**Background**

We build driven axes for a large maker of packaging and machine-loading equipment. Its buyers reopen our prices every year, and the motor is the dearest part that we buy in. We need an AC servo motor of 1.8 kW with an absolute encoder and no brake. Our axes that can fall have their own brakes.

**Goals**

- 11.5 N m continuous, 28.7 N m peak and 4,000 rpm top speed.
- Continuous rating in air at 40 °C, without forced cooling, on a 400 x 400 x 20 mm steel plate.
- Position at 26 bits a turn. Turns are counted with the power off, from a battery in the cable.
- Shaft loads of 980 N radial at the tip and 392 N thrust either way. Bearings last 12,000 hours at 1,500 rpm with both applied.
- Factory cost of €230 in the first year, then 3% less each year, at 20,000 motors a year.

**Constraints**

- Amplifier: 200 V class, three-phase, 16.7 A continuous and 42 A for 3 s.
- Machine face: 130 mm square, pilot 110 h7 and 6 mm high, four 9 mm holes on a 145 mm circle, screws reached from behind.
- Shaft end: 24 h6 over 40 mm, tip 58 mm from the mounting face, 8 x 7 mm key, M5 end thread.
- Power plug: 35 mm square flange, four M3 on a 27 mm square, nose 27.8 mm across and 13 mm long, with its own O-ring.
- Encoder plug: keyed, ten-pin, circular, for a receptacle with a 22 mm flange.
- No more than 195 mm behind the mounting face, and within the 130 mm square except at the connectors.
- No more than 9.5 kg.
- IP67 with both plugs fitted, except at the shaft opening.

# The design

**What the ratings ask for**

1.8 kW at 11.5 N m means 1,500 rpm. The worst shaft load is 980 N at the tip. With bearings centred 8 mm and 124 mm behind the mounting face, the front one carries 980 x 182/116 = 1,540 N and the rear one 560 N. The mounting screws need open corners, so the body must be roughly round inside its 130 mm square.

**Torque without a fan, in 195 mm**

I choose twelve slots, ten poles and a coil on each tooth. A distributed winding gives a smoother field, but its ends cross several slots. With heads of about 30 mm against 12.5 mm here, it would add some 35 mm and bring the motor to 210 mm.

The stack is 72 mm long with an 82 mm bore, and the rotor is 80.5 mm over its magnets. Rated torque is then an air-gap shear of 11.5/(π x 0.0805 x 0.072 x 0.040) = 16 kPa, moderate enough to try without a fan.

The supply voltage sets the turns. Each tooth takes 33, and two coils in series make 66 a phase. I estimate 0.77 N m/A cold and 0.71 hot. At 4,000 rpm the line voltage induced is 0.77 x 419/√3 = 186 V. With 36 turns it would be 203 V, above the supply. Hot, 16.7 A gives 11.9 N m. 42 A gives 29.8 N m before saturation takes its share.

Two parallel paths carry 8.35 A each in 1.06 mm wire, or 9.5 A/mm². That is high for still air, so epoxy fills the slots and carries heat from the wire into the iron.

**Laminations that the price allows**

Each of the 144 stator layers is one stamped ring of 0.5 mm M400-50A. Separate teeth could be wound more tightly, but twelve pieces a layer must be joined and kept round. The ring costs some copper room: a 2.4 mm lane stays open for the winding needle. Sheet of 0.35 mm would lose less at the 333 Hz of top speed, but needs 206 layers, so the cost aim decides for 0.5 mm.

A PPSU channel lines each slot, and moulded PPS insulators cover the tooth ends. Coil ends are wrapped on pins and soldered to one ring-shaped board, which replaces hand-made joints.

**Keeping magnets on and cogging down**

Twenty NdFeB magnets lie in two rows on a laminated core, between small ribs. Cogging repeats every 6 degrees with 12 slots and 10 poles, so the rows are offset by 3 degrees. The key tab stands 1.5 degrees off a pole, and turning the second pack over makes the offset with one stamping.

At 4,000 rpm a 16.5 g magnet pulls outward with 0.0165 x 0.038 x 419² = 110 N. Ten of them load a 36 mm width of the 0.25 mm glass-fibre band to 1,100/(2π x 9) = 19.5 MPa. The band leaves 0.5 mm of running clearance.

**Bearings and the shaft's load path**

The front bearing is a 6206, fixed both ways. Forward thrust goes from the shaft's 37 mm collar to a shoulder in the flange; rearward thrust goes through a circlip to a screwed retainer. The rear 6204 slides, and a wave washer preloads it with an estimated 90 to 155 N.

Forward thrust adds to the preload, so the front bearing sees up to 547 N axially. Its equivalent load is about 0.56 x 1,540 + 1.72 x 547 = 1,800 N. With a 19.5 kN rating it lasts (19.5/1.8)³ million turns, or about 14,000 hours at 1,500 rpm. A 6205, rated 14 kN, would last under 6,000 hours and fail the brief.

The C45 shaft's nominal bending stress is highest near the inner end of its output keyway. There, 34 mm from the tip, the 8 x 4 mm slot leaves a section modulus of about 1,090 mm³: 980 x 34/1,090 = 31 MPa, before the slot's corners raise it. With peak torque's 12 MPa of shear, and tripled for those corners, that makes 3 x √(31² + 3 x 12²) = 112 MPa; C45 bears about 250 MPa in reversed bending.

**A frame between two castings**

The frame is extruded 6063-T6, 84 mm long. A die-cast frame would need draft: one degree over 84 mm is 1.5 mm a side to bore away. Long tie rods would hold nothing until both castings are on. Four M6 screws from each end, in bosses beside the corners, let me fix the flange and rotor before the bracket.

Flange, rear bracket and encoder cover are A380 die castings, which 20,000 a year justifies. They need draft, even walls and stock only on machined faces, so the flange is cored out between 2.8 mm walls. Iron housings would add over 2 kg to an estimated 1.4 kg of aluminium parts and break the mass limit.

The stator is shrunk in with 0.10 to 0.165 mm of interference. With the frame at an estimated 96 °C and the stack at 108 °C, aluminium outgrows steel by 0.087 mm, so the loosest fit keeps only 0.013 mm. That conducts heat but is no torque joint. Epoxy bonds the stack, and a 4 mm pin backs it up. Alone at peak torque, the pin would see 28.7/0.060 = 480 N, or 38 MPa in shear.

**Twenty-six bits from bought chips**

Two 25-bit reflective heads read one face of a glass disc, on opposite sides of the axis and at one instant. Their sum has 26 bits and cancels the disc's run-out. One 26-bit head would leave the run-out in the signal. A ring magnet on the hub serves the turn counter. On the axis its field nearly vanishes at the board's distance, so two magnetic latches stand 8 mm out, a quarter-turn apart, in an estimated 10 mT. Their order of switching gives the direction. A processor on the board's rear counts the turns, adds the two heads' readings and sends both through a line driver. With the power off, a supply chip keeps the latches and the sleeping processor on the cable's battery. A shim chosen at assembly sets the 2 mm reading gap.

**Plugs, leads and water**

The power plug's nose is 13 mm long. A 9 mm receptacle on its gasket therefore sits at the bottom of a 23 mm deep seat. The plug's four screws take a pull on the cable. Three 2.5 mm² leads run from there to a socket that meets the connection board as the bracket slides home, so no lead crosses the joint. The earth lead ends on its own screw, and the earth pin mates first. The six encoder wires run separately inside the cover.

O-rings seal both frame joints, flat gaskets seal the cover and both receptacles, and soft washers seal the retainer screws.

**Order of assembly, and service**

The wound stator drops into the hot frame and is potted. The frame's registers then take their last cut from the stator's bore, which centres the air gap. The front bearing is fixed in the open flange. A sleeve through its 42 mm opening presses the inner ring onto the finished rotor, and the circlip follows. A jig guides the rotor in against the magnets' pull. The wired bracket, encoder and cover follow from the rear. Four screws open the cover for work on the encoder. The potted winding cannot be repaired.

**Check against the brief**

- Continuous 11.5 N m at 40 °C: to be tested. 16.7 A gives an estimated 3% more, before friction and iron losses, so the hot torque has to be measured; the winding is estimated at 120 °C, within class F's 155 °C.
- Peak 28.7 N m: to be tested. The margin is 4% before saturation, which has to be worked out first.
- 4,000 rpm: to be tested. 186 V of 200 V leaves little for torque there.
- 26 bits and turn count: resolution met by the two heads; the battery-backed count, and what it draws from the battery, are to be tested.
- Shaft loads and life: met by calculation for fatigue, about 14,000 hours at the front bearing against the 12,000 asked. The life of its grease in a frame near 96 °C has to be worked out, then tested.
- Machine face, shaft end and plugs: met. 130 mm square, pilot 110 h7 x 6, four 9 mm holes on 145, 13 mm screw heads 2.6 mm clear of the body; 24 h6 x 40, tip at 58, 8 x 7 key, M5; seats for the 35 and 22 mm flanges, 13.2 mm for the nose.
- Length: met, 174.8 of 195 mm. Body: met, 130 mm square.
- Mass: met by estimate, 8.6 of 9.5 kg: laminations 4.2, aluminium 1.4, shaft 1.0, the rest 2.0.
- IP67: to be tested. The 42 mm shaft opening has no lip seal, so only the bearing's own seal faces splash.
- €230: not costed, nor is the yearly 3% cut; both need suppliers' quotes before release. Thicker sheet, one-piece rings, one rotor stamping, the extruded frame and stock encoder chips serve it.

Two weak spots remain. The encoder board may reach 100 °C with a socket and plug rated for 105 °C, and its read heads have no stated limit; all three must be rated for 125 °C, like its other chips. The winding has no temperature sensor and relies on the amplifier's current guard. The buyer has yet to say whether that guard trips before 155 °C; if not, the winding needs a sensor.

At about 96 °C the frame burns a hand that touches it, so safety to the touch is missed. Before an axis with the motor within reach is released, it needs an open guard round the motor. The body already fills its 130 mm square, so the guard has to stand on the axis. Its openings, its distance from the frame and its fixing have to be worked out there, and the continuous rating has to be tested with that guard on. The model does not have this guard.

design.py (build123d, millimetres) builds the pieces and their assembly, and ends with product, the parts list, where each made piece names the folder of its shop programs. Its other words: bodies: what moves as one, the first standing still; joins: how the copies of a body hold; joints: a tree, each at 0 in the pose drawn; flexible: thin and springy; cables: drawn only; order: each copy with the way it comes from, and how far; show: about six seconds of the product at work; stands: false if it is held, hung or bolted down; mounted: what a wall, door or bench holds; part_of: the larger machine; carries: the load of its use; yearly: how many are made in a year; spec: the ratings, loads, sizes and flows of such a product; drives: what moves each axis; tolerances: datums, sizes and fits that matter, by piece. Part 1 of 3:

FILE: design.py
"""AC servo motor: 1.8 kW, 200 V class, 130 mm flange, 12 slots, 10 poles, absolute encoder, no brake."""
import functools
import math

from build123d import *


# Every piece is drawn with the shaft's axis along z (+z toward the shaft's tip) and the connectors toward +y.

# ---- Mounting face: 130 mm servo flange, pilot 110 h7, four 9 mm holes on a 145 mm circle
FLANGE, FLANGE_T, FLANGE_OVER_CORNERS = 130, 12, 165
PILOT_D, PILOT_H = 110, 6
MOUNT_PCD, MOUNT_D = 145, 9
POCKET_WALL, POCKET_R, CORNER_CORE_AT = 2.8, 58.6, (45.5, 59.5)
AXIS_HEIGHT = FLANGE / 2

# ---- Die castings
DRAFT, CORE_DRAFT, CAST_BLEND = 1, 3, 1
STOCK = 0.4                                    # left on faces that are machined
LEAD_IN = 0.5

# ---- Frame: a round skin with eight grooved bosses
COLLAR_T, FRAME_L, SKIN_R = 7, 84, 63
BOSS_IN, BOSS_OUT, CREST = 27, 38, 64.5        # a boss's two flanks and its crest, from the centre planes
SHOULDER_W, SHOULDER_H = 2, 61.5               # the step on its inner flank
BOSS_BLENDS = (1, 3)
GROOVE_W, GROOVE_DEEP, GROOVE_PITCH = 3.2, 1.2, 4.8
PROUD = 0.4                                    # the castings stand this much outside the frame
SCREW_AT = (33, 59.5)                          # one body screw; the others follow at quarter turns
PORT_D, BODY_TAP_DEEP = 5, 15
STATOR_D, FRONT_REGISTER, REAR_REGISTER = 120, 118.5, 120.4      # the step from the stator's seat to the front register stops the stack
SPIGOT_L, SPIGOT_PLAY = 5, 0.04
FRONT_REGISTER_DEEP, REAR_REGISTER_DEEP = SPIGOT_L + 0.3, SPIGOT_L + 0.5
MOUTH_L, MOUTH_ANGLE = 1.4, 20                 # each mouth is 0.5 wider than its fitted O-ring
ORING_CORD, ORING_ROOM = 1.5, 1.2              # rings of 114 and 115 bore, stretched 1.8 and 2.6 % and squeezed 19 %
ORING_GROOVE_W, ORING_AT = 2, 2.3
STATOR_PIN, STATOR_PIN_AT = (4, 6), 12         # ISO 2338; it stands in from below, near the rear end, and clocks the stack
DOWEL, DOWEL_DEEP, DOWEL_HOLE = (6, 10), 7.5, (6.2, 3)    # ISO 2338, in a spare port; the bracket seats one way only
NOTCH_W, NOTCH_OUT, NOTCH_DEEP = 12.5, 1.2, 8  # the notch's outer flank lies 1.2 further out than if centred on its screw, the inner one 0.6
NOTCH_X, NOTCH_Y = SCREW_AT[0] + NOTCH_OUT / 2, SCREW_AT[1] - 5.6
WASHER_T = 1.6

# ---- Bearings (bore, outside, width) and what holds them
FRONT_BEARING, REAR_BEARING = (30, 62, 16), (20, 47, 14)
HUB_R, FRONT_WALL, SHAFT_GAP = 35, 3, 0.3
FRONT_OPENING = 42                             # passes the sleeve that presses on the inner ring, and the circlip
RETAINER_D, RETAINER_BORE, RETAINER_T, RETAINER_PCD = 81, 54, 3, 72
RETAINER_NIP = 0.25                            # the hub ends this much short of the outer ring, so that the retainer always clamps it
RETAINER_CBORE, SEALING_WASHER = 6.5, (6, 3.2, 1)         # counterbored down to the plane of the mounting face
CIRCLIP_D, CIRCLIP_T, CIRCLIP_GROOVE_W = 28.6, 1.5, 1.6   # DIN 471, 30 mm
WAVE_OUT, WAVE_IN, WAVE_T, WAVE_ROOM, WAVES = 46.4, 39, 0.5, 2, 4

# ---- Rear bracket, from its joint face
LUG_SHORT, LUG_LONG, LUG_SHOULDER = 4, 11, 7
DRUM_R, DRUM_L, DRUM_WALL, ROOM_R = 61, 32, 3.5, 56.3
DRUM_EDGE, FIN_BLEND, SEAT_BLEND, LUG_BLEND, COLLAR_BLEND = 1, 0.8, 1.5, 2, 1.4
FIN_TIP_R, FIN_T, FIN_FIRST, FIN_PITCH, FINS, FINS_BY_SEAT = 65.5, 2.8, -34.4, 6, 10, 3
FIN_RUN_OUT, FIN_END_R = 5, 63.2               # the fins' tips slope down at the rear
NECK_R, NECK_BORE_R, NECK_END = 40, 36.5, 47.5
EAR_PCD, EAR_R, EAR_ANGLE = 93, 4.75, 30
EAR_CORE_PCD = 82
REAR_HUB_R, REAR_HUB_AT, REAR_CAP_T = 27.5, 14, 3
GUARD_AT, GUARD_RELIEF = 5, 0.9                # the hub runs on into the connection board's bore and guides the bearing in
PAD_PCD, PAD_AT, PAD_ANGLE = 55, 38, 90        # encoder pads
CENTRE_D, CENTRE_AT = 24, 40                   # encoder pilot
EARTH_R, EARTH_ANGLE, BOSS_AT = 47, 15, 18.5   # the bosses for the earth lug and the phase socket end at one level
# Power seat: the base of a circular connector of shell size 18, four M3 on a 27 mm square
SEAT, SEAT_TOP, SEAT_HOLES = 35, 83, 27
SEAT_AT = SEAT / 2
SEAT_RECESS, SEAT_RECESS_DEEP = 32, 2
SEAT_BORE = 28
SEAT_CORNER_R, SEAT_CORNER_TO, SEAT_COUNTERSINK = 2, 62.5, 3.8
SEAT_MARK, SEAT_MARK_SIZE = (10, -15.5), (1.5, 1)
# The cable's plug has a 35 mm square flange: four M3 lock it on the seat, its O-ring seals in the recess,
# and its keyed nose, 27.8 x 13, goes down the bore onto the receptacle's pins
SEAT_FLOOR, SEAT_THROAT, THROAT_R = 60, 15.4, 3.6
CONTACT_PITCH, CONTACT_D, EARTH_LEAD = 8, 2.4, 1.5        # the earth pin is this much longer, and mates first
INSERT_T, INSERT_SEAT_T, SLEEVE, SLEEVE_L = 9, 5.5, 13.6, 4
INSERT_SCREW_AT = (10.8, 1.5)                  # both screws lie off the middle, so that the receptacle fits one way only
# Blind-mate pair between bracket and connection board; it closes as the bracket slides home
PHASE_R, PHASE_ANGLE, PHASE_PITCH, PHASE_PIN_D = 37.5, 150, 7.62, 2.5
HEADER, HEADER_FLOOR, HEADER_WALL, PHASE_FLOAT, PHASE_END_GAP = (24, 10, 8), 2, 1, 0.6, 1
PHASE_EARS_AT, PHASE_EAR_T, PHASE_BODY_H, OUTLET_PITCH, OUTLET_AT = (6.5, 10.3), 2, 10.5, 3.2, 22
LEAD_D, LEAD_ENTRY = 2.8, 2

# ---- Encoder cover, from its joint face
GASKET_T, GASKET_SET = 1, 0.8
COVER_R, COVER_L, COVER_WALL, COVER_FLANGE, COVER_WASHER_T = 37.5, 23.5, 2.5, 5, 1
COVER_SPIGOT_L = 3.3                           # bottoms in the neck and so sets the gasket's squeeze
PLUG_BOSS_AT, PLUG_BOSS_TOP, PLUG_BOSS_W, PLUG_BORE = 16, 42.5, 23, 13
RECEPTACLE, RECEPTACLE_T, RECEPTACLE_HOLES = 22, 2, 17
SHELL_D, SHELL_BORE, SHELL_H, RECEPTACLE_TAIL = 15.5, 12, 6, 8

# ---- Stator: 66 turns a phase give 0.77 N m/A cold and 0.71 at rated heat; 11.5 N m is a shear of 16 kPa in the 0.75 mm air gap
# At that torque, on its 400 mm plate in air of 40 C, the frame reaches about 96 C and the class F winding 120 C
SLOTS, SHEET, STACK_L = 12, 0.5, 72
SHEETS = round(STACK_L / SHEET)
# A bonded shrink fit. Rim (+0.03/0) and seat (M7) make it 0.10 to 0.165; with the frame at 96 C and the stack at 108 C it loses 0.087, so the heat path stays shut.
# The torque doesn't rest on it: the stack goes in wet with epoxy (over 1000 N m), is pinned, and is keyed and shut in by the potting
STATOR_BORE, SHRINK_FIT = 82, 0.1
TOOTH_W, TIP_W, TIP_EDGE, TOOTH_FOOT, SLOT_FLOOR = 11, 18, 41.2, 42.8, 52
PEG_AT, PEG_L, PEG_W = 54.2, 3, 2              # short and well behind the tooth's root, where the flux has parted; the liners' cuffs keep the insulator square
KEYWAY_W, KEYWAY_AT, RUNNER_W, RUNNER_AT = STATOR_PIN[0] + 0.1, 56.8, 3, 58     # in the rim: one way for the pin, three narrower ones; resin fills all four
LINER_T, LINER_BEND_R, LINER_PLAY, LINER_TIP = 0.5, 0.2, 0.1, 3.4
CUFF, REBATE = 2.5, 2.8                        # the liners stand out into a rebate of the insulators: 3.1 of creepage from wire to iron
COIL_IN, COIL_OUT = TOOTH_FOOT + 0.6, SLOT_FLOOR - LINER_T - LINER_PLAY
SADDLE_W, SADDLE_H, SADDLE_R, CHEEK_T, CHEEK_H = TOOTH_W + 2 * (LINER_T + LINER_PLAY), 5.2, 2.3, 1.5, 12.5
WIRE_D, ROW_TURNS = 1.06, (4, 4, 4, 5, 5, 5, 6)           # 33 turns, from the bore outward; they leave a 2.4 mm lane for the winding needle
PIN_AT, PIN_D, PIN_L, INDEX_L, PIN_DEEP, PIN_PRESS = (5.5, 53.3), 1.5, 11, 8, 4, 0.015     # the pins hold by their knurled feet, and then by the potting
PIN_POST_D, PIN_POST_H, WRAP_H = 3.5, 9, 2.1   # each coil end is wrapped twice round its terminal pin, between post and board
POTTING_FRONT_R, POTTING_REAR_R, POTTING_DRAFT = (41.3, 56), (STATOR_BORE / 2, 56.3), 1.5
POTTING_COVER, POTTING_LIP = 1, (49.5, 2.9)    # over the front cheeks; inner radius and height of the lip that buries the board's joints
RING_BOARD_R, BOARD_T = (31, 55.5), 1.6

# ---- Rotor
POLES, CORE_D, MAGNET_T, MAGNET_EDGE, MAGNET_ARC, SKEW = 10, 73.5, 3.5, 1.2, 33.8, 3
RIB_W, RIB_H, BAND_T = 1.2, 0.8, 0.25
CORE_SEAT_D, CORE_KEY_W, CORE_KEY_DEEP = 32, 5, 2
CORE_HOLE_D, CORE_HOLE_PCD = 3, 44
BALANCE_D, BALANCE_T, BALANCE_HOLE_D, BALANCE_PCD = 78, 3, 5, 62
# Shaft end 24 h6 x 40 with a DIN 6885 A key and an M5 end thread
SHAFT_TIP, SHAFT_END_D, SHAFT_END_L, SHAFT_NECK_D = 58, 24, 40, 28
KEY_W, KEY_H, KEY_L, KEYWAY_DEEP, END_TAP_DEEP = 8, 7, 36, 4, 12
COLLAR_D, REAR_SHOULDER_D, TAIL_D, STUB_D, STUB_L, STUB_TAP_DEEP = 37, 26, 16, 9, 8.5, 9
BEARING_PRESS, RING_PRESS, KEY_PRESS, ROOT_R, CENTRE_CHAMFER = 0.01, 0.04, 0.03, 0.4, 0.3

# ---- Encoder
# Two heads face each other across the axis and are latched at one instant. Each resolves 25 bits (2048 lines, 14 bits between them);
# the processor adds them to 26, and counts the turns from two magnetic latches
HUB_L, HUB_WEB, HUB_FLANGE_D, HUB_FLANGE_T, HUB_NOSE = 14.5, 2.5, 22, 2, 1.5
HUB_FLOAT, HUB_FLAT_AT, HUB_LUG_L, HUB_LUG_PLAY = 1, 5.6, 3, 0.05       # the hub's end stays clear of the shoulder; its lug lies on a flat of the shaft
SHIM = (8, 4.1, 0.5)                           # DIN 988, chosen from 0.1 to 1 in steps of 0.1: it sets the gap within 0.05
DISC_D, DISC_BORE, DISC_T, TRACK_R = 40, TAIL_D + 0.3, 1, 17     # the bore leaves room to centre the disc on its tracks
TURN_MAGNET = (12, 8, 2.5)
HEAD, HEAD_H, READ_GAP = 7, 1.6, 2             # the heads read at 1.5 to 2.5; heat and the bearing's end play take 0.3 of that
TURN_SENSOR, TURN_SENSOR_R, TURN_SENSOR_ANGLES = (2.9, 1.6, 1.1), 8, (0, -90)      # off the axis, where the ring magnet's field nearly vanishes
PROCESSOR, PROCESSOR_AT = (7, 7, 0.9), (0, -8)
SMALL_CHIP, SUPPLY_AT, DRIVER_AT = (3, 3, 0.9), (-9, -8), (9, -8)
BASE_D, BASE_H, BASE_WALL, BASE_LEAD_IN = 64, 13.6, 2, 0.3
BOARD_PEG_PCD, BOARD_PEG_ANGLES, BOARD_PEG_D, BOARD_PEG_H = 57, (0, 150), 2, 2.4
SOCKET_AT, SOCKET_PITCH, SOCKET_WAYS, SOCKET_H, PLUG_H = (13, 17), 1.5, 6, 4.5, 5.5

# ---- Stations along the axis, from the flange face
Z_FRAME = -FLANGE_T - COLLAR_T
Z_BRACKET = Z_FRAME - FRAME_L
Z_COVER = Z_BRACKET - NECK_END - GASKET_SET
Z_STACK = Z_FRAME - FRONT_REGISTER_DEEP
Z_STACK_END = Z_STACK - STACK_L
Z_RING_BOARD = Z_STACK_END - CHEEK_H
Z_HEADER = Z_RING_BOARD - BOARD_T
Z_FRONT_BEARING = -FRONT_BEARING[2]
Z_FRONT_HUB = Z_FRONT_BEARING + RETAINER_NIP
Z_REAR_BEARING = Z_BRACKET - REAR_HUB_AT
REAR_FLOOR = REAR_HUB_AT + REAR_BEARING[2] + WAVE_ROOM
Z_BASE = Z_BRACKET - PAD_AT
Z_ENCODER_BOARD = Z_BASE - BASE_H
Z_DISC = Z_ENCODER_BOARD + HEAD_H + READ_GAP + DISC_T
Z_HUB = Z_DISC + HUB_L - HUB_NOSE

UP, DOWN = (0, 0, 1), (0, 0, -1)
ON_FLOOR = (Align.CENTER, Align.CENTER, Align.MIN)
HANGING = (Align.CENTER, Align.CENTER, Align.MAX)


def slope(length, degrees):
    return length * math.tan(math.radians(degrees))


def polar(r, degrees):
    return r * math.cos(math.radians(degrees)), r * math.sin(math.radians(degrees))


def circle_of(pcd, count, start):
    return [polar(pcd / 2, start + 360 * k / count) for k in range(count)]


def quarters(x, y):
    return [(x, y), (-y, x), (-x, -y), (y, -x)]


def square_of(pitch):
    return quarters(pitch / 2, pitch / 2)


def turned(point, degrees):
    v = Vector(*point).rotate(Axis.Z, degrees)
    return v.X, v.Y


def both_sides(x, y):
    return [(-x, y), (x, y)]


def by_header(x, y):
    """A point beside the phase header: x along it, toward the power seat, and y outward."""
    return turned((x, PHASE_R + y), PHASE_ANGLE - 90)


BODY_SCREWS = quarters(*SCREW_AT)
DOWEL_AT = (-SCREW_AT[0], SCREW_AT[1])
MOUNT_HOLES = circle_of(MOUNT_PCD, 4, 45)
RETAINER_SCREWS = circle_of(RETAINER_PCD, 4, 45)
COVER_SCREWS = circle_of(EAR_PCD, 4, EAR_ANGLE)
ENCODER_SCREWS = circle_of(PAD_PCD, 3, PAD_ANGLE)
EARTH_SCREW = polar(EARTH_R, EARTH_ANGLE)
PHASE_SCREWS = [by_header(*ear) for ear in both_sides(*PHASE_EARS_AT)]
INSERT_SCREWS = both_sides(*INSERT_SCREW_AT)
# Both connector faces: x across the motor, y toward the rear, z outward
SEAT_FACE = Plane((0, SEAT_TOP, -SEAT_AT), x_dir=(1, 0, 0), z_dir=(0, 1, 0))
PLUG_FACE = Plane((PLUG_BOSS_AT, PLUG_BOSS_TOP, -COVER_L / 2), x_dir=(1, 0, 0), z_dir=(0, 1, 0))


def figure(corners, plane=Plane.XY):
    """A closed figure through corners (x, y), or (x, y, radius) where they are rounded."""
    with BuildSketch(plane) as sketch:
        Polygon(*[c[:2] for c in corners], align=None)
        for x, y, radius in (c for c in corners if len(c) == 3):
            fillet(sketch.vertices().sort_by_distance((x, y, 0))[0], radius)
    return sketch.sketch


def mirrored(corners):
    return [(-x, *rest) for x, *rest in reversed(corners)]


def section(corners):
    """Half a section (r, z), to be revolved about the axis."""
    return figure(corners, Plane.XZ)


def drilled(d, depth, tap=0, tap_depth=0):
    """Half the section of a blind hole below z = 0, with the drill's point and its thread at the major diameter."""
    mouth = [(tap / 2, 0), (tap / 2, -tap_depth), (d / 2, -tap_depth)] if tap else [(d / 2, 0)]
    return section([(0, 0), *mouth, (d / 2, -depth), (0, -depth - slope(d / 2, 20))])


TAP_DRILL = {2.5: 2.05, 3: 2.5, 4: 3.3, 5: 4.2, 6: 5}
PITCH = {2.5: 0.45, 3: 0.5, 4: 0.7, 5: 0.8, 6: 1}
CLEAR = {2.5: 2.9, 3: 3.4, 4: 4.5, 6: 6.6}
COVER_TAP_DEEP, PAD_TAP_DEEP, BOSS_TAP_DEEP, SEAT_TAP_DEEP, PLUG_TAP_DEEP, FLOOR_TAP_DEEP = 8.5, 6.5, 7.5, 8, 6.2, 7


def drill_depth(size, tap_depth):
    return tap_depth + 3 * PITCH[size]


@functools.cache
def tapped_hole(size, depth):
    """What a tapped blind hole takes out, below z = 0."""
    with BuildPart() as hole:
        revolve(drilled(TAP_DRILL[size], drill_depth(size, depth), size, depth), axis=Axis.Z)
    return hole.part


def lies_at(edge, z, inner, outer):
    """Whether an edge lies at that height, between two radii."""
    return all(abs(p.Z - z) < 1e-3 and inner < math.hypot(p.X, p.Y) < outer for p in (edge @ 0, edge @ 0.5, edge @ 1))


def cored_lead(d, depth):
    """The tapered pin, below z = 0, that leaves stock for a drill of diameter d."""
    with BuildPart() as pin:
        Cone(d / 2 - 0.3 - slope(depth, CORE_DRAFT), d / 2 - 0.3, depth, align=HANGING)
    return pin.part


# ================================================================ housing

def body_outline(grow=0.0, crest=CREST, z=0.0):
    """The outline that frame, flange and bracket share: the skin and its eight stepped bosses, blended into it."""
    skin, inner, outer, step = SKIN_R + grow, BOSS_IN - grow, BOSS_OUT + grow, SHOULDER_H + grow
    flank, (small, large) = inner - SHOULDER_W, BOSS_BLENDS
    near, far = (Vector(x, math.sqrt((skin + blend) ** 2 - x ** 2)) for x, blend in ((flank - small, small), (outer + large, large)))
    foot, toe = near.normalized() * skin, far.normalized() * skin
    with BuildSketch() as boss:
        with BuildLine():
            RadiusArc(toe, (outer, far.Y), large)
            FilletPolyline((outer, far.Y), (outer, crest), (inner, crest), (inner, step), (flank, step), (flank, near.Y), radius=0.7)
            RadiusArc((flank, near.Y), foot, small)
            Polyline(foot, foot * 0.9, toe * 0.9, toe)
        make_face()
        mirror(about=Plane.YZ)
    with BuildSketch(Plane.XY.offset(z)) as sketch:
        Circle(skin)
        with PolarLocations(0, 4):
            add(boss.sketch)
    return sketch.sketch


def frame_section():
    """The outside of the extruded section, with two round grooves in each crest."""
    with BuildSketch() as sketch:
        add(body_outline())
        middle = (BOSS_IN + BOSS_OUT) / 2
        for across in (side * (middle + way * GROOVE_PITCH / 2) for side in (1, -1) for way in (1, -1)):
            radius = (GROOVE_W ** 2 / 4 + GROOVE_DEEP ** 2) / (2 * GROOVE_DEEP)
            with Locations(*quarters(across, CREST - GROOVE_DEEP + radius)):
                Circle(radius, mode=Mode.SUBTRACT)
    return sketch.sketch


PORTS = BODY_SCREWS + quarters(*DOWEL_AT)
REAM_STOCK = 0.2
# Under the frame: z points outward
STATOR_PIN_FACE = Plane((0, -SKIN_R, STATOR_PIN_AT - FRAME_L), x_dir=(1, 0, 0), z_dir=(0, -1, 0))


def frame_bore():
    """(r, z) from the front end to the rear: a register for each casting, and between them the stator's stop and seat."""
    front, seat, rear, flare = FRONT_REGISTER / 2, STATOR_D / 2, REAR_REGISTER / 2, slope(MOUTH_L, MOUTH_ANGLE)
    return [(front + flare, 0), (front, -MOUTH_L), (front, -FRONT_REGISTER_DEEP), (seat, -FRONT_REGISTER_DEEP),
            (seat, REAR_REGISTER_DEEP - FRAME_L), (rear, SPIGOT_L - FRAME_L), (rear, MOUTH_L - FRAME_L), (rear + flare, -FRAME_L)]


def make_frame():
    with BuildPart() as frame:
        extrude(frame_section(), FRAME_L, dir=DOWN)
        revolve(section([(0, 0), *frame_bore(), (0, -FRAME_L)]), axis=Axis.Z, mode=Mode.SUBTRACT)
        with Locations(*PORTS):
            Cylinder(PORT_D / 2, FRAME_L, align=HANGING, mode=Mode.SUBTRACT)
        with Locations((0, 0, 0), (0, 0, BODY_TAP_DEEP - FRAME_L)), Locations(*BODY_SCREWS):
            Cylinder(3, BODY_TAP_DEEP, align=HANGING, mode=Mode.SUBTRACT)
        # Reamed holes; the dowel stops on the step that the reamer leaves
        with Locations((*DOWEL_AT, -FRAME_L)):
            Cylinder(DOWEL[0] / 2, DOWEL_DEEP - LEAD_IN, align=ON_FLOOR, mode=Mode.SUBTRACT)
            Cylinder((DOWEL[0] - REAM_STOCK) / 2, DOWEL_DEEP, align=ON_FLOOR, mode=Mode.SUBTRACT)
        with Locations(STATOR_PIN_FACE):
            Cylinder(STATOR_PIN[0] / 2, STATOR_PIN[1], align=HANGING, mode=Mode.SUBTRACT)
    return frame.part


def spigot_cut(register, face, way):
    """(r, z) of a turned spigot with its O-ring groove, from the joint face outward; way: the side it stands on."""
    r, floor = (register - SPIGOT_PLAY) / 2, register / 2 - ORING_ROOM
    near, far = ORING_AT - ORING_GROOVE_W / 2, ORING_AT + ORING_GROOVE_W / 2
    steps = [(r, 0), (r, near), (floor, near), (floor, far), (r, far), (r, SPIGOT_L - LEAD_IN), (r - 0.3, SPIGOT_L)]
    return [(x, face + way * z) for x, z in steps]


def cast_spigot(register, face, way):
    r, end = (register - SPIGOT_PLAY) / 2 + STOCK, face + way * (SPIGOT_L + STOCK)
    foot = face + way * STOCK
    return section([(0, face), (r + 1.2, face), (r + 1.2, foot), (r + slope(SPIGOT_L, CORE_DRAFT), foot, 0.8), (r, end), (0, end)])


FRONT_SHOULDER_R = FRONT_BEARING[1] / 2 - 4


FLANGE_CORNER_R = (FLANGE * math.sqrt(2) - FLANGE_OVER_CORNERS) / (2 * math.sqrt(2) - 2)


def flange_pockets():
    """They core out the plate from the mounting face, between the rim, the notches and the bolts' bosses"""
    with BuildSketch(Plane.XY.offset(STOCK)) as sketch:
        RectangleRounded(FLANGE - 2 * POCKET_WALL, FLANGE - 2 * POCKET_WALL, FLANGE_CORNER_R - POCKET_WALL)
        Circle(POCKET_R, mode=Mode.SUBTRACT)
        with Locations(*MOUNT_HOLES):
            Circle(MOUNT_D / 2 + POCKET_WALL + 0.5, mode=Mode.SUBTRACT)
        with PolarLocations(MOUNT_PCD / 2, 4, 45):
            Rectangle(40, POCKET_WALL + 1, mode=Mode.SUBTRACT)
        with PolarLocations(0, 4):
            with Locations((NOTCH_X - NOTCH_W / 2 - POCKET_WALL, NOTCH_Y - POCKET_WALL)):
                Rectangle(FLANGE, FLANGE, align=(Align.MIN, Align.MIN), mode=Mode.SUBTRACT)
        offset(amount=-1.2)
        offset(amount=1.2)
    return sketch.sketch


def retainer_leads():
    """Cored leads of the retainer screws' counterbores."""
    with BuildPart() as pins:
        with Locations(*[(x, y, PILOT_H) for x, y in RETAINER_SCREWS]):
            add(cored_lead(RETAINER_CBORE, PILOT_H - STOCK))
    return pins.part


def boss_cores(places, z, way):
    """Pockets that core out the bosses from a joint face"""
    with BuildPart() as cores:
        with BuildSketch(Plane.XY.offset(z)):
            for x, y in places:
                inward = Vector(0, -y) if abs(y) > abs(x) else Vector(-x, 0)
                with Locations(Vector(x, y) + inward.normalized() * 1.7):
                    SlotOverall(9.4, 5.8, rotation=90 * (abs(y) > abs(x)))
        extrude(amount=COLLAR_T + STOCK, dir=way, taper=CORE_DRAFT)
    return cores.part


@functools.cache
def flange_casting():
    """The front flange as it leaves the die, which parts at the back of the plate."""
    floor, hub_end, back = PILOT_H - FRONT_WALL, Z_FRONT_HUB - STOCK, Z_FRAME - SPIGOT_L - 1
    pilot, bore = PILOT_D / 2 + STOCK, FRONT_BEARING[1] / 2 - 0.3
    with BuildPart() as flange:
        with BuildSketch(Plane.XY.offset(-FLANGE_T)):
            RectangleRounded(FLANGE, FLANGE, FLANGE_CORNER_R)
        extrude(amount=FLANGE_T + STOCK, taper=DRAFT)
        extrude(body_outline(PROUD, FLANGE / 2, -FLANGE_T), COLLAR_T + STOCK, dir=DOWN, taper=DRAFT)
        revolve(section([(0, 0), (pilot + slope(PILOT_H, CORE_DRAFT), 0), (pilot, PILOT_H), (0, PILOT_H)]), axis=Axis.Z)
        revolve(cast_spigot(FRONT_REGISTER, Z_FRAME, -1), axis=Axis.Z)
        # Room for the coil heads, with the bearing's hub, eight ribs and four screw bosses
        revolve(section([(0, back), (ROOM_R + 0.2, back), (ROOM_R - 0.6, -4, 2), (51.2, -4, 1.5), (50.8, floor, 2),
                         (HUB_R + 1, floor, 2), (HUB_R, hub_end), (0, hub_end)]), axis=Axis.Z, mode=Mode.SUBTRACT)
        with BuildSketch(Plane.XY.offset(-10)):
            with PolarLocations(44, 8):
                Rectangle(27, 2.4)
        extrude(amount=9.5, taper=-2)
        with BuildSketch(Plane.XY.offset(-0.5)):
            with PolarLocations(42.5, 8):
                Rectangle(19, 2.4 + 2 * slope(9.5, 2))
        extrude(amount=floor + 1, taper=-2)
        with Locations(*[(x, y, hub_end) for x, y in RETAINER_SCREWS]):
            Cone(3.6, 4.5, floor + 0.5 - hub_end, align=ON_FLOOR)
        revolve(section([(0, back), (bore + slope(-back + hub_end, 2), back), (bore, hub_end), (bore - 0.5, -STOCK, 0.8), (FRONT_SHOULDER_R, -STOCK),
                         (FRONT_SHOULDER_R - 0.3, floor, 1), (FRONT_OPENING / 2 - 0.4, floor), (FRONT_OPENING / 2 - 0.7, PILOT_H), (0, PILOT_H)]),
                axis=Axis.Z, mode=Mode.SUBTRACT)
        # Notches for the heads of the body screws
        x, y = NOTCH_X, NOTCH_Y
        notch = figure([(x - NOTCH_W / 2, y, 4), (x + NOTCH_W / 2 + NOTCH_OUT / 2, y, 4), (x + NOTCH_W / 2 + NOTCH_OUT / 2, FLANGE), (x - NOTCH_W / 2, FLANGE)])
        with BuildSketch(Plane.XY.offset(-NOTCH_DEEP)):
            with PolarLocations(0, 4):
                add(notch)
        extrude(amount=NOTCH_DEEP + STOCK, taper=-2, mode=Mode.SUBTRACT)
        extrude(flange_pockets(), FLANGE_T - POCKET_WALL + STOCK, dir=DOWN, taper=CORE_DRAFT, mode=Mode.SUBTRACT)
        with Locations(*[(x, y, STOCK) for x, y in quarters(*CORNER_CORE_AT)]):
            add(cored_lead(5, FLANGE_T - POCKET_WALL + STOCK), mode=Mode.SUBTRACT)
        add(retainer_leads(), mode=Mode.SUBTRACT)
        add(boss_cores(PORTS, Z_FRAME - STOCK, UP), mode=Mode.SUBTRACT)
        with Locations(*[(x, y, -FLANGE_T) for x, y in MOUNT_HOLES]):
            Cone(MOUNT_D / 2 - 0.9, MOUNT_D / 2 - 0.3, FLANGE_T + STOCK, align=ON_FLOOR, mode=Mode.SUBTRACT)
    return flange.part


def make_front_flange():
    bore, pilot, back, spigot = FRONT_BEARING[1] / 2, PILOT_D / 2, Z_FRAME - 10, spigot_cut(FRONT_REGISTER, Z_FRAME, -1)
    with BuildPart() as flange:
        add(flange_casting())
        # Pilot and mounting face
        revolve(section([(pilot - LEAD_IN, PILOT_H), (pilot, PILOT_H - LEAD_IN), (pilot, 0), (FLANGE, 0), (FLANGE, PILOT_H)]), axis=Axis.Z, mode=Mode.SUBTRACT)
        # Joint face and spigot
        revolve(section([(FLANGE, Z_FRAME), *spigot, (50, Z_FRAME - SPIGOT_L), (50, back), (FLANGE, back)]), axis=Axis.Z, mode=Mode.SUBTRACT)
        # Hub face, bearing seat and shaft opening
        revolve(section([(0, back), (42, back), (42, Z_FRONT_HUB), (bore + LEAD_IN, Z_FRONT_HUB), (bore, Z_FRONT_HUB + LEAD_IN), (bore, 0),
                         (FRONT_OPENING / 2, 0), (FRONT_OPENING / 2, PILOT_H), (0, PILOT_H)]), axis=Axis.Z, mode=Mode.SUBTRACT)
        with Locations(*MOUNT_HOLES):
            Hole(MOUNT_D / 2)
        with Locations(*BODY_SCREWS):
            Hole(CLEAR[6] / 2)
        with Locations(*[(x, y, PILOT_H) for x, y in RETAINER_SCREWS]):
            CounterBoreHole(CLEAR[3] / 2, RETAINER_CBORE / 2, PILOT_H)
    return flange.part


REAR_OPENING = TAIL_D + 2 * SHAFT_GAP
NECK_REGISTER = COVER_SPIGOT_L - GASKET_SET


def eared_outline(grow=0.0, z=0.0):
    """The outline of the neck, the gasket and the cover's flange: a circle with four screw ears."""
    with BuildSketch(Plane.XY.offset(z)) as sketch:
        Circle(NECK_R + grow)
        with PolarLocations(EAR_PCD / 2 - 6, 4, EAR_ANGLE):
            SlotCenterToCenter(12, 2 * (EAR_R + grow))
        fillet([v for v in sketch.vertices() if abs(math.hypot(v.X, v.Y) - NECK_R - grow) < 1e-4 and abs(v.Y) > 1], 2)
    return sketch.sketch


DRUM_FRONT_R = DRUM_R + slope(DRUM_L, DRAFT) / 2


def drum_r(z):
    return DRUM_FRONT_R - slope(STOCK - z, DRAFT)


def drum_section():
    """The drum with parallel fins on all four sides, blended at their roots; the power seat takes the place of most on top."""
    with BuildSketch(Plane.XY.offset(STOCK)) as sketch:
        with Locations(Rot(0, 0, 45)):
            Circle(DRUM_FRONT_R)
        for side in range(4):
            for k in range(FINS if side else FINS_BY_SEAT):
                across = FIN_FIRST + k * FIN_PITCH
                tip = min(math.sqrt(FIN_TIP_R ** 2 - across ** 2), CREST)
                with Locations(Rot(0, 0, 90 * side) * Pos(across, tip - 4)):
                    RectangleRounded(FIN_T, 8, 1)
        Rectangle(SEAT, SEAT_CORNER_TO, align=(Align.CENTER, Align.MIN))
        roots = [v for v in sketch.vertices() if abs(math.hypot(v.X, v.Y) - DRUM_FRONT_R) < 1e-4 and abs(v.X - v.Y) > 1]
        by_seat = [v for v in roots if v.Y > 0 and abs(abs(v.X) - SEAT / 2) < 1e-4]
        fillet([v for v in roots if v not in by_seat], FIN_BLEND)
        fillet([sketch.vertices().sort_by_distance(v)[0] for v in by_seat], SEAT_BLEND)
    return sketch.sketch


def long_lug():
    """The lug under a screw's head, blended into the drum on its outer flank."""
    inner, outer, r = BOSS_IN - PROUD, BOSS_OUT + PROUD, DRUM_FRONT_R - 0.05
    centre = Vector(outer + LUG_BLEND, math.sqrt((r + LUG_BLEND) ** 2 - (outer + LUG_BLEND) ** 2))
    toe = centre.normalized() * r
    with BuildSketch() as sketch:
        with BuildLine():
            RadiusArc(toe, (outer, centre.Y), LUG_BLEND)
            FilletPolyline((outer, centre.Y), (outer, FLANGE / 2), (inner, FLANGE / 2), (inner, toe.Y * 0.9), radius=0.6)
            Polyline((inner, toe.Y * 0.9), toe * 0.9, toe)
        make_face()
    return sketch.sketch


def bracket_room():
    """The room for the rear coil heads, the board and the leads, with the bearing's seat in its hub."""
    floor, hub_end, bore = -DRUM_L + DRUM_WALL, -REAR_HUB_AT + STOCK, REAR_BEARING[1] / 2 - 0.3
    return section([(0, SPIGOT_L + 1), (ROOM_R + 0.9, SPIGOT_L + 1), (ROOM_R - 0.2, floor, 0.8), (REAR_HUB_R + 0.7, floor, 2), (REAR_HUB_R, -GUARD_AT),
                    (bore + GUARD_RELIEF + 0.9, -GUARD_AT), (bore + GUARD_RELIEF + 0.5, hub_end), (bore, hub_end), (bore - 0.5, -REAR_FLOOR + STOCK, 0.8), (REAR_OPENING / 2 - 0.3, -REAR_FLOOR + STOCK),
                    (REAR_OPENING / 2 - 0.9, -CENTRE_AT), (0, -CENTRE_AT)])


def seat_pin():
    """The side core that forms the power seat's bore and its square throat, below the seat's face."""
    bore, floor = SEAT_BORE / 2 - 0.3, SEAT_FLOOR - SEAT_TOP + STOCK
    with BuildPart() as pin:
        revolve(section([(0, 2), (bore, 2), (bore - 0.45, floor, 0.8), (0, floor)]), axis=Axis.Z)
        with BuildSketch(Plane.XY.offset(floor)):
            RectangleRounded(SEAT_THROAT, SEAT_THROAT, THROAT_R)
        extrude(amount=10, dir=DOWN, taper=CORE_DRAFT)
    return SEAT_FACE.location * pin.part


@functools.cache
def bracket_casting():
    """The rear bracket as it leaves the die, which parts at the joint face."""
    end, cap, pad = -NECK_END - STOCK, -REAR_FLOOR - REAR_CAP_T, -PAD_AT - STOCK
    top, edge = SEAT_TOP + STOCK + slope(SEAT, DRAFT), DRUM_EDGE - DRUM_L
    with BuildPart() as bracket:
        extrude(drum_section(), STOCK - edge, dir=DOWN, taper=DRAFT)
        revolve(section([(FIN_END_R, edge), (FIN_TIP_R + 1, edge + FIN_RUN_OUT), (FIN_TIP_R + 1, edge)]), axis=Axis.Z, mode=Mode.SUBTRACT)
        rim = drum_r(edge) - 0.02
        revolve(section([(0, edge + 1), (rim, edge + 1), (rim - slope(DRUM_EDGE + 1, DRAFT), -DRUM_L, DRUM_EDGE - 0.1), (0, -DRUM_L)]), axis=Axis.Z)
        # The collar at the joint, blended into the drum
        extrude(body_outline(PROUD, FLANGE / 2, STOCK), LUG_SHORT + STOCK, dir=DOWN, taper=DRAFT)
        root = drum_r(-LUG_SHORT) - 0.05
        revolve(section([(root - 1, 1 - LUG_SHORT), (SKIN_R, 1 - LUG_SHORT), (SKIN_R, -LUG_SHORT), (root, -LUG_SHORT, COLLAR_BLEND),
                         (root - 0.1, -LUG_SHORT - 3), (root - 1, -LUG_SHORT - 3)]), axis=Axis.Z)
        revolve(cast_spigot(REAR_REGISTER, 0, 1), axis=Axis.Z)
        # Long lugs under the screw heads, each with its shoulder
        shoulder = figure([(BOSS_IN + 2, 50), (BOSS_IN + 2, SHOULDER_H), (BOSS_IN - SHOULDER_W, SHOULDER_H, 0.9), (BOSS_IN - SHOULDER_W, 50)])
        for lug, length in ((long_lug(), LUG_LONG), (shoulder, LUG_SHOULDER)):
            with BuildSketch(Plane.XY.offset(STOCK)):
                with PolarLocations(0, 4):
                    add(lug)
            extrude(amount=length + STOCK, dir=DOWN, taper=DRAFT)
        # Power seat
        with BuildPart(mode=Mode.PRIVATE) as seat:
            extrude(figure([(-SEAT / 2, 52), (SEAT / 2, 52), (SEAT / 2, top), (-SEAT / 2, top)], Plane.XY.offset(STOCK)), SEAT + STOCK, dir=DOWN, taper=DRAFT)
            fillet(seat.faces().sort_by(Axis.Z)[0].edges().sort_by(Axis.Y)[1:3], 2)
        add(seat.part)
        # Neck for the encoder cover, hollow, with three pads and a pilot for the encoder inside
        extrude(eared_outline(slope(NECK_END - DRUM_L + 1, 1.5), -DRUM_L + 1), NECK_END - DRUM_L + 1 + STOCK, dir=DOWN, taper=1.5)
        fillet([e for e in bracket.edges() if lies_at(e, -DRUM_L, NECK_R, EAR_PCD / 2 + EAR_R + 0.8)], CAST_BLEND)
        revolve(section([(0, end), (NECK_BORE_R - 0.4, end), (NECK_BORE_R - 1.1, -DRUM_L, 1.5), (REAR_HUB_R - 0.5, -DRUM_L), (REAR_HUB_R - 2.5, cap),
                         (CENTRE_D / 2 + 0.8, cap, 1), (CENTRE_D / 2 + 0.4, -CENTRE_AT), (0, -CENTRE_AT)]), axis=Axis.Z, mode=Mode.SUBTRACT)
        with Locations(*[(x, y, pad) for x, y in ENCODER_SCREWS]):
            Cone(3.7, 4.1, -DRUM_L + 0.5 - pad, align=ON_FLOOR)
        revolve(bracket_room(), axis=Axis.Z, mode=Mode.SUBTRACT)
        # Ribs round the hub, and bosses for the earth lug and the phase socket
        with BuildSketch(Plane.XY.offset(-DRUM_L + DRUM_WALL - 0.5)):
            with PolarLocations(42, 5, 180, 180, endpoint=True):
                Rectangle(32, 3.2)
        extrude(amount=9, taper=CORE_DRAFT)
        with Locations(*[(x, y, STOCK - BOSS_AT) for x, y in (EARTH_SCREW, *PHASE_SCREWS)]):
            Cone(4.7, 4.3, DRUM_L - DRUM_WALL - BOSS_AT + 1, align=HANGING)
        add(boss_cores(BODY_SCREWS, STOCK, DOWN), mode=Mode.SUBTRACT)
        with Locations(*[Location((x, y, end), (180, 0, 0)) for x, y in circle_of(EAR_CORE_PCD, 4, EAR_ANGLE)]):
            add(cored_lead(5, 13), mode=Mode.SUBTRACT)
        add(seat_pin(), mode=Mode.SUBTRACT)
    return bracket.part


def make_rear_bracket():
    bore, front, back = REAR_BEARING[1] / 2, SPIGOT_L + 5, -NECK_END - 5
    with BuildPart() as bracket:
        add(bracket_casting())
        # Joint face and spigot
        revolve(section([(FLANGE, 0), *spigot_cut(REAR_REGISTER, 0, 1), (50, SPIGOT_L), (50, front), (FLANGE, front)]), axis=Axis.Z, mode=Mode.SUBTRACT)
        # Bearing seat and shaft opening
        revolve(section([(0, 0), (bore + GUARD_RELIEF, 0), (bore + GUARD_RELIEF, GUARD_RELIEF - REAR_HUB_AT), (bore, -REAR_HUB_AT), (bore, -REAR_FLOOR),
                         (REAR_OPENING / 2, -REAR_FLOOR), (REAR_OPENING / 2, back), (0, back)]), axis=Axis.Z, mode=Mode.SUBTRACT)
        # The neck's face and register
        revolve(section([(20, back), (55, back), (55, -NECK_END), (NECK_BORE_R + 0.3, -NECK_END), (NECK_BORE_R, -NECK_END + 0.3),
                         (NECK_BORE_R, -NECK_END + NECK_REGISTER), (20, -NECK_END + NECK_REGISTER)]), axis=Axis.Z, mode=Mode.SUBTRACT)
        # The encoder's pilot and pads
        revolve(section([(CENTRE_D / 2, back), (33, back), (33, -PAD_AT), (CENTRE_D / 2, -PAD_AT)]), axis=Axis.Z, mode=Mode.SUBTRACT)
        with Locations(*BODY_SCREWS):
            Cylinder(CLEAR[6] / 2, LUG_LONG, align=HANGING, mode=Mode.SUBTRACT)
        for holes, z, depth in ((COVER_SCREWS, -NECK_END, COVER_TAP_DEEP), (ENCODER_SCREWS, -PAD_AT, PAD_TAP_DEEP)):
            with Locations(*[Location((x, y, z), (180, 0, 0)) for x, y in holes]):
                add(tapped_hole(3, depth), mode=Mode.SUBTRACT)
        with Locations(*[(x, y, -BOSS_AT) for x, y in (EARTH_SCREW, *PHASE_SCREWS)]):
            Cylinder(6, 2, align=ON_FLOOR, mode=Mode.SUBTRACT)
            add(tapped_hole(4, BOSS_TAP_DEEP), mode=Mode.SUBTRACT)
        with Locations(DOWEL_AT):
            Cylinder(DOWEL_HOLE[0] / 2, DOWEL_HOLE[1], align=HANGING, mode=Mode.SUBTRACT)
        # Power seat: face, seal recess, bore, four countersunk M3, two more through the floor, a clocking mark and round front corners
        with Locations(SEAT_FACE):
            Box(SEAT + 4, SEAT + 4, 3, align=ON_FLOOR, mode=Mode.SUBTRACT)
            Cylinder(SEAT_RECESS / 2, SEAT_RECESS_DEEP, align=HANGING, mode=Mode.SUBTRACT)
            Cylinder(SEAT_BORE / 2, SEAT_TOP - SEAT_FLOOR, align=HANGING, mode=Mode.SUBTRACT)
            with Locations(*square_of(SEAT_HOLES)):
                add(tapped_hole(3, SEAT_TAP_DEEP), mode=Mode.SUBTRACT)
                Cone(0, SEAT_COUNTERSINK / 2, SEAT_COUNTERSINK / 2, align=HANGING, mode=Mode.SUBTRACT)
            with Locations(*[(x, y, SEAT_FLOOR - SEAT_TOP) for x, y in INSERT_SCREWS]):
                Cylinder(1.5, FLOOR_TAP_DEEP, align=HANGING, mode=Mode.SUBTRACT)
            with Locations(SEAT_MARK):
                Cylinder(SEAT_MARK_SIZE[0] / 2, SEAT_MARK_SIZE[1], align=HANGING, mode=Mode.SUBTRACT)
        with BuildSketch(SEAT_FACE):
            with Locations((0, SEAT_CORNER_R - SEAT / 2)):
                Rectangle(SEAT + 2, SEAT_CORNER_R + 1, align=(Align.CENTER, Align.MAX))
            RectangleRounded(SEAT, SEAT, SEAT_CORNER_R, mode=Mode.SUBTRACT)
        extrude(amount=SEAT_CORNER_TO - SEAT_TOP, mode=Mode.SUBTRACT)
    return bracket.part


COVER_SPIGOT_R = NECK_BORE_R - 0.05


def cover_room():
    r, top = COVER_R - COVER_WALL - 1, COVER_SPIGOT_L + 1
    return section([(0, top), (r + 0.2, top), (r - 0.6, -COVER_L + COVER_WALL, 1.5), (0, -COVER_L + COVER_WALL)])


def plug_pin():
    """The side core that forms the way from the receptacle into the cover."""
    with BuildPart() as pin:
        with Locations((0, 0, 2)):
            Cone(PLUG_BORE / 2 - 0.7, PLUG_BORE / 2 + 0.1, 22, align=HANGING)
    return PLUG_FACE.location * pin.part


@functools.cache
def cover_casting():
    """The encoder cover as it leaves the die, which parts at the joint face."""
    left, right, top = PLUG_BOSS_AT - PLUG_BOSS_W / 2 - 0.2, PLUG_BOSS_AT + PLUG_BOSS_W / 2 + 0.2, PLUG_BOSS_TOP + STOCK + slope(COVER_L, DRAFT)
    spigot = COVER_SPIGOT_R + 0.4
    with BuildPart() as cover:
        extrude(eared_outline(0.1, STOCK), COVER_FLANGE + STOCK, dir=DOWN, taper=2.5)
        revolve(section([(0, 0), (COVER_R + 1.5, 0), (COVER_R + 1.5, -COVER_FLANGE), (COVER_R - slope(COVER_FLANGE, 1.5), -COVER_FLANGE, 0.8),
                         (COVER_R - slope(COVER_L, 1.5), -COVER_L, 2.5), (0, -COVER_L)]), axis=Axis.Z)
        revolve(section([(0, 0), (spigot + 1.2, 0), (spigot + 1.2, STOCK), (spigot + 0.2, STOCK, 0.6), (spigot, COVER_SPIGOT_L + STOCK), (0, COVER_SPIGOT_L + STOCK)]), axis=Axis.Z)
        extrude(figure([(left, 18), (right, 18), (right, top), (left, top)], Plane.XY.offset(STOCK)), COVER_L + STOCK, dir=DOWN, taper=DRAFT)
        revolve(cover_room(), axis=Axis.Z, mode=Mode.SUBTRACT)
        add(plug_pin(), mode=Mode.SUBTRACT)
    return cover.part


def make_encoder_cover():
    r = COVER_SPIGOT_R
    with BuildPart() as cover:
        add(cover_casting())
        revolve(section([(60, 0), (r, 0), (r, COVER_SPIGOT_L - 0.3), (r - 0.3, COVER_SPIGOT_L), (30, COVER_SPIGOT_L), (30, 6), (60, 6)]), axis=Axis.Z, mode=Mode.SUBTRACT)
        with Locations(*COVER_SCREWS):
            Cylinder(CLEAR[3] / 2, COVER_FLANGE, align=HANGING, mode=Mode.SUBTRACT)
        with Locations(PLUG_FACE):
            Box(PLUG_BOSS_W + 4, COVER_L + 4, 3, align=ON_FLOOR, mode=Mode.SUBTRACT)
            with Locations(*square_of(RECEPTACLE_HOLES)):
                add(tapped_hole(2.5, PLUG_TAP_DEEP), mode=Mode.SUBTRACT)
    return cover.part


def gasket_face():
    with BuildSketch() as sketch:
        add(eared_outline())
        Circle(NECK_BORE_R, mode=Mode.SUBTRACT)
        with Locations(*COVER_SCREWS):
            Circle(CLEAR[3] / 2, mode=Mode.SUBTRACT)
    return sketch.sketch


def make_cover_gasket():
    with BuildPart() as gasket:
        extrude(gasket_face(), GASKET_T, dir=UP)
    return gasket.part


def make_bearing_retainer():
    with BuildPart() as retainer:
        with BuildSketch():
            Circle(RETAINER_D / 2)
            Circle(RETAINER_BORE / 2, mode=Mode.SUBTRACT)
            with Locations(*RETAINER_SCREWS):
                Circle(1.5, mode=Mode.SUBTRACT)
        extrude(amount=RETAINER_T)
    return retainer.part


# ================================================================ stator; the parts of a tooth are drawn for the one on +y

HALF_SLOT = 180 / SLOTS
TOOTH_ANGLES = [360 * k / SLOTS for k in range(SLOTS)]
RIM_D = STATOR_D + SHRINK_FIT


def about_slot(side):
    """Corners beside the tooth on +y, and the same beside its neighbour, about the middle of the slot between them."""
    left = [(*turned(corner[:2], HALF_SLOT), *corner[2:]) for corner in side]
    return [*left, (0, side[-1][1] / math.cos(math.radians(HALF_SLOT))), *mirrored(left)]


def slot_face():
    """The slot between two teeth, about its middle on +y."""
    bend = LINER_BEND_R + LINER_T
    return figure(about_slot([(TIP_W / 2, STATOR_BORE / 2 - 3), (TIP_W / 2, TIP_EDGE), (TOOTH_W / 2, TOOTH_FOOT, bend), (TOOTH_W / 2, SLOT_FLOOR, bend)]))


def rim_ways():
    """The keyway for the frame's pin, below, and the three runners."""
    with BuildSketch() as sketch:
        for angle, width, floor in ((270, KEYWAY_W, KEYWAY_AT), *((angle, RUNNER_W, RUNNER_AT) for angle in (0, 90, 180))):
            with PolarLocations(floor, 1, angle):
                RectangleRounded(10, width, 0.5, align=(Align.MIN, Align.CENTER))
    return sketch.sketch


def stator_rim():
    with BuildSketch() as sketch:
        Circle(RIM_D / 2)
        add(rim_ways(), mode=Mode.SUBTRACT)
    return sketch.sketch


def make_stator_lamination():
    """Twelve T-shaped teeth in one ring instead of single segments, each with a hole for its insulators' pegs"""
    with BuildPart() as lamination:
        with BuildSketch():
            add(stator_rim())
            Circle(STATOR_BORE / 2, mode=Mode.SUBTRACT)
            with PolarLocations(0, SLOTS, HALF_SLOT):
                add(slot_face(), mode=Mode.SUBTRACT)
            with PolarLocations(PEG_AT, SLOTS, 90):
                SlotOverall(PEG_L, PEG_W, rotation=90, mode=Mode.SUBTRACT)
        extrude(amount=SHEET, dir=UP)
    return lamination.part


TIP_SLOPE = math.degrees(math.atan2(TOOTH_FOOT - TIP_EDGE, (TIP_W - TOOTH_W) / 2))
LINER_L = STACK_L + 2 * CUFF


def make_slot_liner():
    """It lines a whole slot from tip to tip."""
    x, t, floor, foot = TOOTH_W / 2 + LINER_PLAY, LINER_T, SLOT_FLOOR - LINER_PLAY, TOOTH_FOOT + slope(LINER_PLAY, (90 - TIP_SLOPE) / 2)
    tip = Vector(x, foot) + Vector(*polar(LINER_TIP, -TIP_SLOPE))
    inside = tip + Vector(*polar(t, 90 - TIP_SLOPE))
    outer = about_slot([(tip.X, tip.Y), (x, foot, LINER_BEND_R + t), (x, floor, LINER_BEND_R + t)])
    inner = about_slot([(inside.X, inside.Y), (x + t, foot + slope(t, (90 - TIP_SLOPE) / 2), LINER_BEND_R), (x + t, floor - t, LINER_BEND_R)])
    with BuildPart() as liner:
        extrude(figure(outer + inner[::-1]), LINER_L / 2, both=True)
    return liner.part


CHEEKS = ((25, COIL_OUT + CHEEK_T / 2), (19, COIL_IN - CHEEK_T / 2))     # width and place of the outer and the inner cheek
FOOT_R = 55.4
TERMINALS = both_sides(*PIN_AT)                # start and finish
INDEX_AT = (0, PIN_AT[1])
POSTS = [*((at, PIN_POST_H) for at in TERMINALS), (INDEX_AT, CHEEK_H)]


def insulator_foot():
    """It covers tooth and yoke, and leaves the slots to the liners' cuffs."""
    x, wing, nose = TOOTH_W / 2, CHEEKS[0][0] / 2, COIL_IN - CHEEK_T
    side = [(x, nose), (x, SLOT_FLOOR, LINER_BEND_R + LINER_T), (wing, SLOT_FLOOR), (wing, FOOT_R)]
    outline = figure(side + mirrored(side))
    with BuildSketch() as sketch:
        add(outline)
        Circle(FOOT_R, mode=Mode.INTERSECT)
    return sketch.sketch

def make_end_insulator():
    """A saddle with a window between two cheeks, on a foot with a peg in the yoke. At the rear, its three posts take the terminal and index pins."""
    middle, gap, x = (COIL_IN + COIL_OUT) / 2, COIL_OUT - COIL_IN, SADDLE_W / 2
    with BuildPart() as insulator:
        extrude(insulator_foot(), REBATE, dir=UP)
        draft(insulator.faces().sort_by(Axis.Z)[1:-1], Plane.XY.offset(REBATE), -DRAFT)
        extrude(figure([(-x, REBATE), (x, REBATE), (x - 0.05, SADDLE_H, SADDLE_R), (0.05 - x, SADDLE_H, SADDLE_R)], Plane.XZ.offset(-middle)), gap / 2 + 0.5, both=True)
        for width, at in CHEEKS:
            with BuildSketch(Plane.XY.offset(REBATE)):
                with Locations((0, at)):
                    RectangleRounded(width, CHEEK_T, 0.5)
            extrude(amount=CHEEK_H - REBATE, taper=DRAFT)
        for at, height in POSTS:
            with Locations((*at, height)):
                Cone(PIN_POST_D / 2, PIN_POST_D / 2 - slope(height - REBATE, DRAFT), height - REBATE, align=HANGING)
                Cylinder((PIN_D - PIN_PRESS) / 2, PIN_DEEP, align=HANGING, mode=Mode.SUBTRACT)
        # Notches that lead the wire to the pins
        with BuildSketch(Plane.XY.offset(PIN_POST_H)):
            with Locations(*TERMINALS):
                Rectangle(PIN_D + 2 * WIRE_D + 0.6, 6)
        extrude(amount=CHEEK_H - PIN_POST_H, taper=-DRAFT, mode=Mode.SUBTRACT)
        with BuildSketch():
            with Locations((0, middle)):
                RectangleRounded(6.5, gap - 2.5, 1)
        extrude(amount=SADDLE_H, taper=-2, mode=Mode.SUBTRACT)
        with BuildSketch():
            with Locations((0, PEG_AT)):
                SlotOverall(PEG_L - 0.1, PEG_W - 0.1)
        extrude(amount=2.5, dir=DOWN, taper=CORE_DRAFT)
    return insulator.part


def pointed_pin(length):
    """Its point finds the board's hole from 0.7 aside."""
    r = PIN_D / 2
    with BuildPart() as pin:
        revolve(section([(0, 0), (r - 0.2, 0), (r, 0.3), (r, length - 1), (0.2, length), (0, length)]), axis=Axis.Z)
    return pin.part


def coil_row(build, y):
    """The outline of a row of turns that stands so far off the saddles, seen along the tooth."""
    with BuildSketch(Plane.XZ.offset(-y)) as sketch:
        RectangleRounded(SADDLE_W + 2 * build, STACK_L + 2 * SADDLE_H + 2 * build, SADDLE_R - 0.1 + build)
    return sketch.sketch


ROW_PITCH = (COIL_OUT - COIL_IN) / len(ROW_TURNS)
ROW_BUILDS = [ROW_PITCH * (1 + (turns - 1) * math.cos(math.radians(30))) for turns in ROW_TURNS]
BUILD_STEPS = [(build, COIL_IN + ROW_BUILDS.index(build) * ROW_PITCH) for build in sorted(set(ROW_BUILDS))]


def coil_ends():
    """Start and finish, each led through its notch and wrapped round its pin."""
    z = -STACK_L / 2 - PIN_POST_H - 0.1
    with BuildPart() as ends:
        with Locations(*[(x, y, z) for x, y in TERMINALS]):
            Cylinder(PIN_D / 2 + WIRE_D, WRAP_H, align=HANGING)
            with Locations(Location((0, -PIN_D / 2 - 0.2, -WIRE_D / 2 - 0.2), (90, 0, 0))):
                Cylinder(WIRE_D / 2, 1.6, align=ON_FLOOR)
    return ends.part


def make_coil():
    """A tooth coil with both ends toward the rear. Neighbours are wound in opposite senses; each row of turns is one solid"""
    with BuildPart() as coil:
        for k, build in enumerate(ROW_BUILDS):
            with BuildPart(mode=Mode.PRIVATE) as row:
                extrude(coil_row(build, COIL_IN + k * ROW_PITCH), ROW_PITCH, dir=(0, 1, 0))
                fillet([e for f in row.faces().filter_by(Plane.XZ) for e in f.edges()], 0.4)
            add(row.part)
        add(coil_ends())
        with Locations(*TERMINALS):
            Hole(PIN_D / 2)
        extrude(coil_row(0, COIL_IN - 1), COIL_OUT - COIL_IN + 2, dir=(0, 1, 0), mode=Mode.SUBTRACT)
    return coil.part


def resin_lanes():
    """What the coils leave of each slot, down to the bore."""
    side = [(TIP_W / 2, STATOR_BORE / 2 - 3), (TIP_W / 2, COIL_IN)]
    for (build, start), end in zip(BUILD_STEPS, [y for _, y in BUILD_STEPS[1:]] + [COIL_OUT]):
        side += [(SADDLE_W / 2 + build, start), (SADDLE_W / 2 + build, end)]
    lane = figure(about_slot(side))
    with BuildSketch() as sketch:
        with PolarLocations(0, SLOTS, HALF_SLOT):
            add(lane)
        Circle(STATOR_BORE / 2, mode=Mode.SUBTRACT)
    return sketch.sketch


def make_potting():
    """Poured under vacuum, round a mandrel in the bore and between two cups that seat in the frame's registers.
    It buries the coil heads and the board's joints, fills the slots, and runs out to the frame behind the stack and all along the ways in its rim."""
    half, seat = STACK_L / 2, STATOR_D / 2
    cuff, board, band = half + REBATE, half + CHEEK_H, FRAME_L - FRONT_REGISTER_DEEP - REAR_REGISTER_DEEP - half
    front, rear = board + POTTING_COVER, board + BOARD_T + POTTING_LIP[1]
    with BuildPart() as tooth:
        for build, y in BUILD_STEPS:
            extrude(coil_row(build, y), COIL_OUT - y, dir=(0, 1, 0))
        for width, at in CHEEKS:
            with Locations((0, at)):
                Box(width, CHEEK_T, 2 * board)
        for at, height in POSTS:
            with Locations(at):
                Cylinder(PIN_POST_D / 2, 2 * (half + height))
        add(coil_ends())
        with Locations(*TERMINALS):
            Cylinder(PIN_D / 2, half + PIN_POST_H - PIN_DEEP + PIN_L, align=HANGING)
    with BuildPart() as potting:
        inner, outer = POTTING_FRONT_R
        revolve(section([(FOOT_R, half), (outer, half), (outer - slope(front - half, POTTING_DRAFT), front), (inner, front), (inner, cuff), (FOOT_R, cuff)]), axis=Axis.Z)
        inner, outer = POTTING_REAR_R
        revolve(section([(FOOT_R, -half), (seat, -half), (seat, -band), (outer, -band), (outer - slope(rear - band, DRAFT), -rear), (POTTING_LIP[0], -rear),
                         (POTTING_LIP[0], -board - BOARD_T), (RING_BOARD_R[1], -board - BOARD_T), (RING_BOARD_R[1], -board), (inner, -board), (inner, -cuff), (FOOT_R, -cuff)]), axis=Axis.Z)
        with PolarLocations(0, SLOTS):
            add(tooth.part, mode=Mode.SUBTRACT)
        with Locations(INDEX_AT):
            Cylinder(PIN_D / 2, board - PIN_DEEP + INDEX_L, align=HANGING, mode=Mode.SUBTRACT)
        extrude(resin_lanes(), cuff, both=True)
        with BuildSketch():
            add(rim_ways())
            Circle(seat, mode=Mode.INTERSECT)
        extrude(amount=half, both=True)
        with Locations(Pos(0, 0, FRONT_REGISTER_DEEP + half) * STATOR_PIN_FACE.location):
            Cylinder(STATOR_PIN[0] / 2, STATOR_PIN[1], align=HANGING, mode=Mode.SUBTRACT)
    return potting.part


COIL_HOLES = [[turned(pin, angle) for pin in TERMINALS] for angle in TOOTH_ANGLES]
PHASE_HOLES = [by_header(k * PHASE_PITCH, 0) for k in (-1, 0, 1)]        # U, V, W
COIL_HOLE_D, PHASE_HOLE_D = PIN_D + 0.3, PHASE_PIN_D + 0.3


def make_connection_board():
    """Its top faces the coils. It seats on the cheeks, and its one spare hole takes the index pin."""
    with BuildPart() as board:
        with BuildSketch():
            Circle(RING_BOARD_R[1])
            Circle(RING_BOARD_R[0], mode=Mode.SUBTRACT)
            with Locations(INDEX_AT, *[hole for pair in COIL_HOLES for hole in pair]):
                Circle(COIL_HOLE_D / 2, mode=Mode.SUBTRACT)
            with Locations(*PHASE_HOLES):
                Circle(PHASE_HOLE_D / 2, mode=Mode.SUBTRACT)
        extrude(amount=BOARD_T)
    return board.part


# ================================================================ rotor

Z_KEY = SHAFT_TIP - SHAFT_END_L / 2
Z_CORE_SEAT_END = Z_STACK_END - BALANCE_T - 1
Z_TAIL_END = Z_HUB + HUB_FLOAT
Z_STUB_END = Z_TAIL_END - STUB_L
# The shaft's steps from its tip to its tail: diameter, where it ends, and whether it is ground
SHAFT_STEPS = [(SHAFT_END_D, SHAFT_TIP - SHAFT_END_L, True), (SHAFT_NECK_D, PILOT_H, False),
               (FRONT_BEARING[0] + BEARING_PRESS, Z_FRONT_BEARING, True), (COLLAR_D, Z_STACK + BALANCE_T, False),
               (CORE_SEAT_D + RING_PRESS, Z_CORE_SEAT_END, True), (REAR_SHOULDER_D, Z_REAR_BEARING, False),
               (REAR_BEARING[0] + BEARING_PRESS, Z_REAR_BEARING - REAR_BEARING[2] - LEAD_IN, True), (TAIL_D, Z_TAIL_END, False), (STUB_D - 0.02, Z_STUB_END, True)]
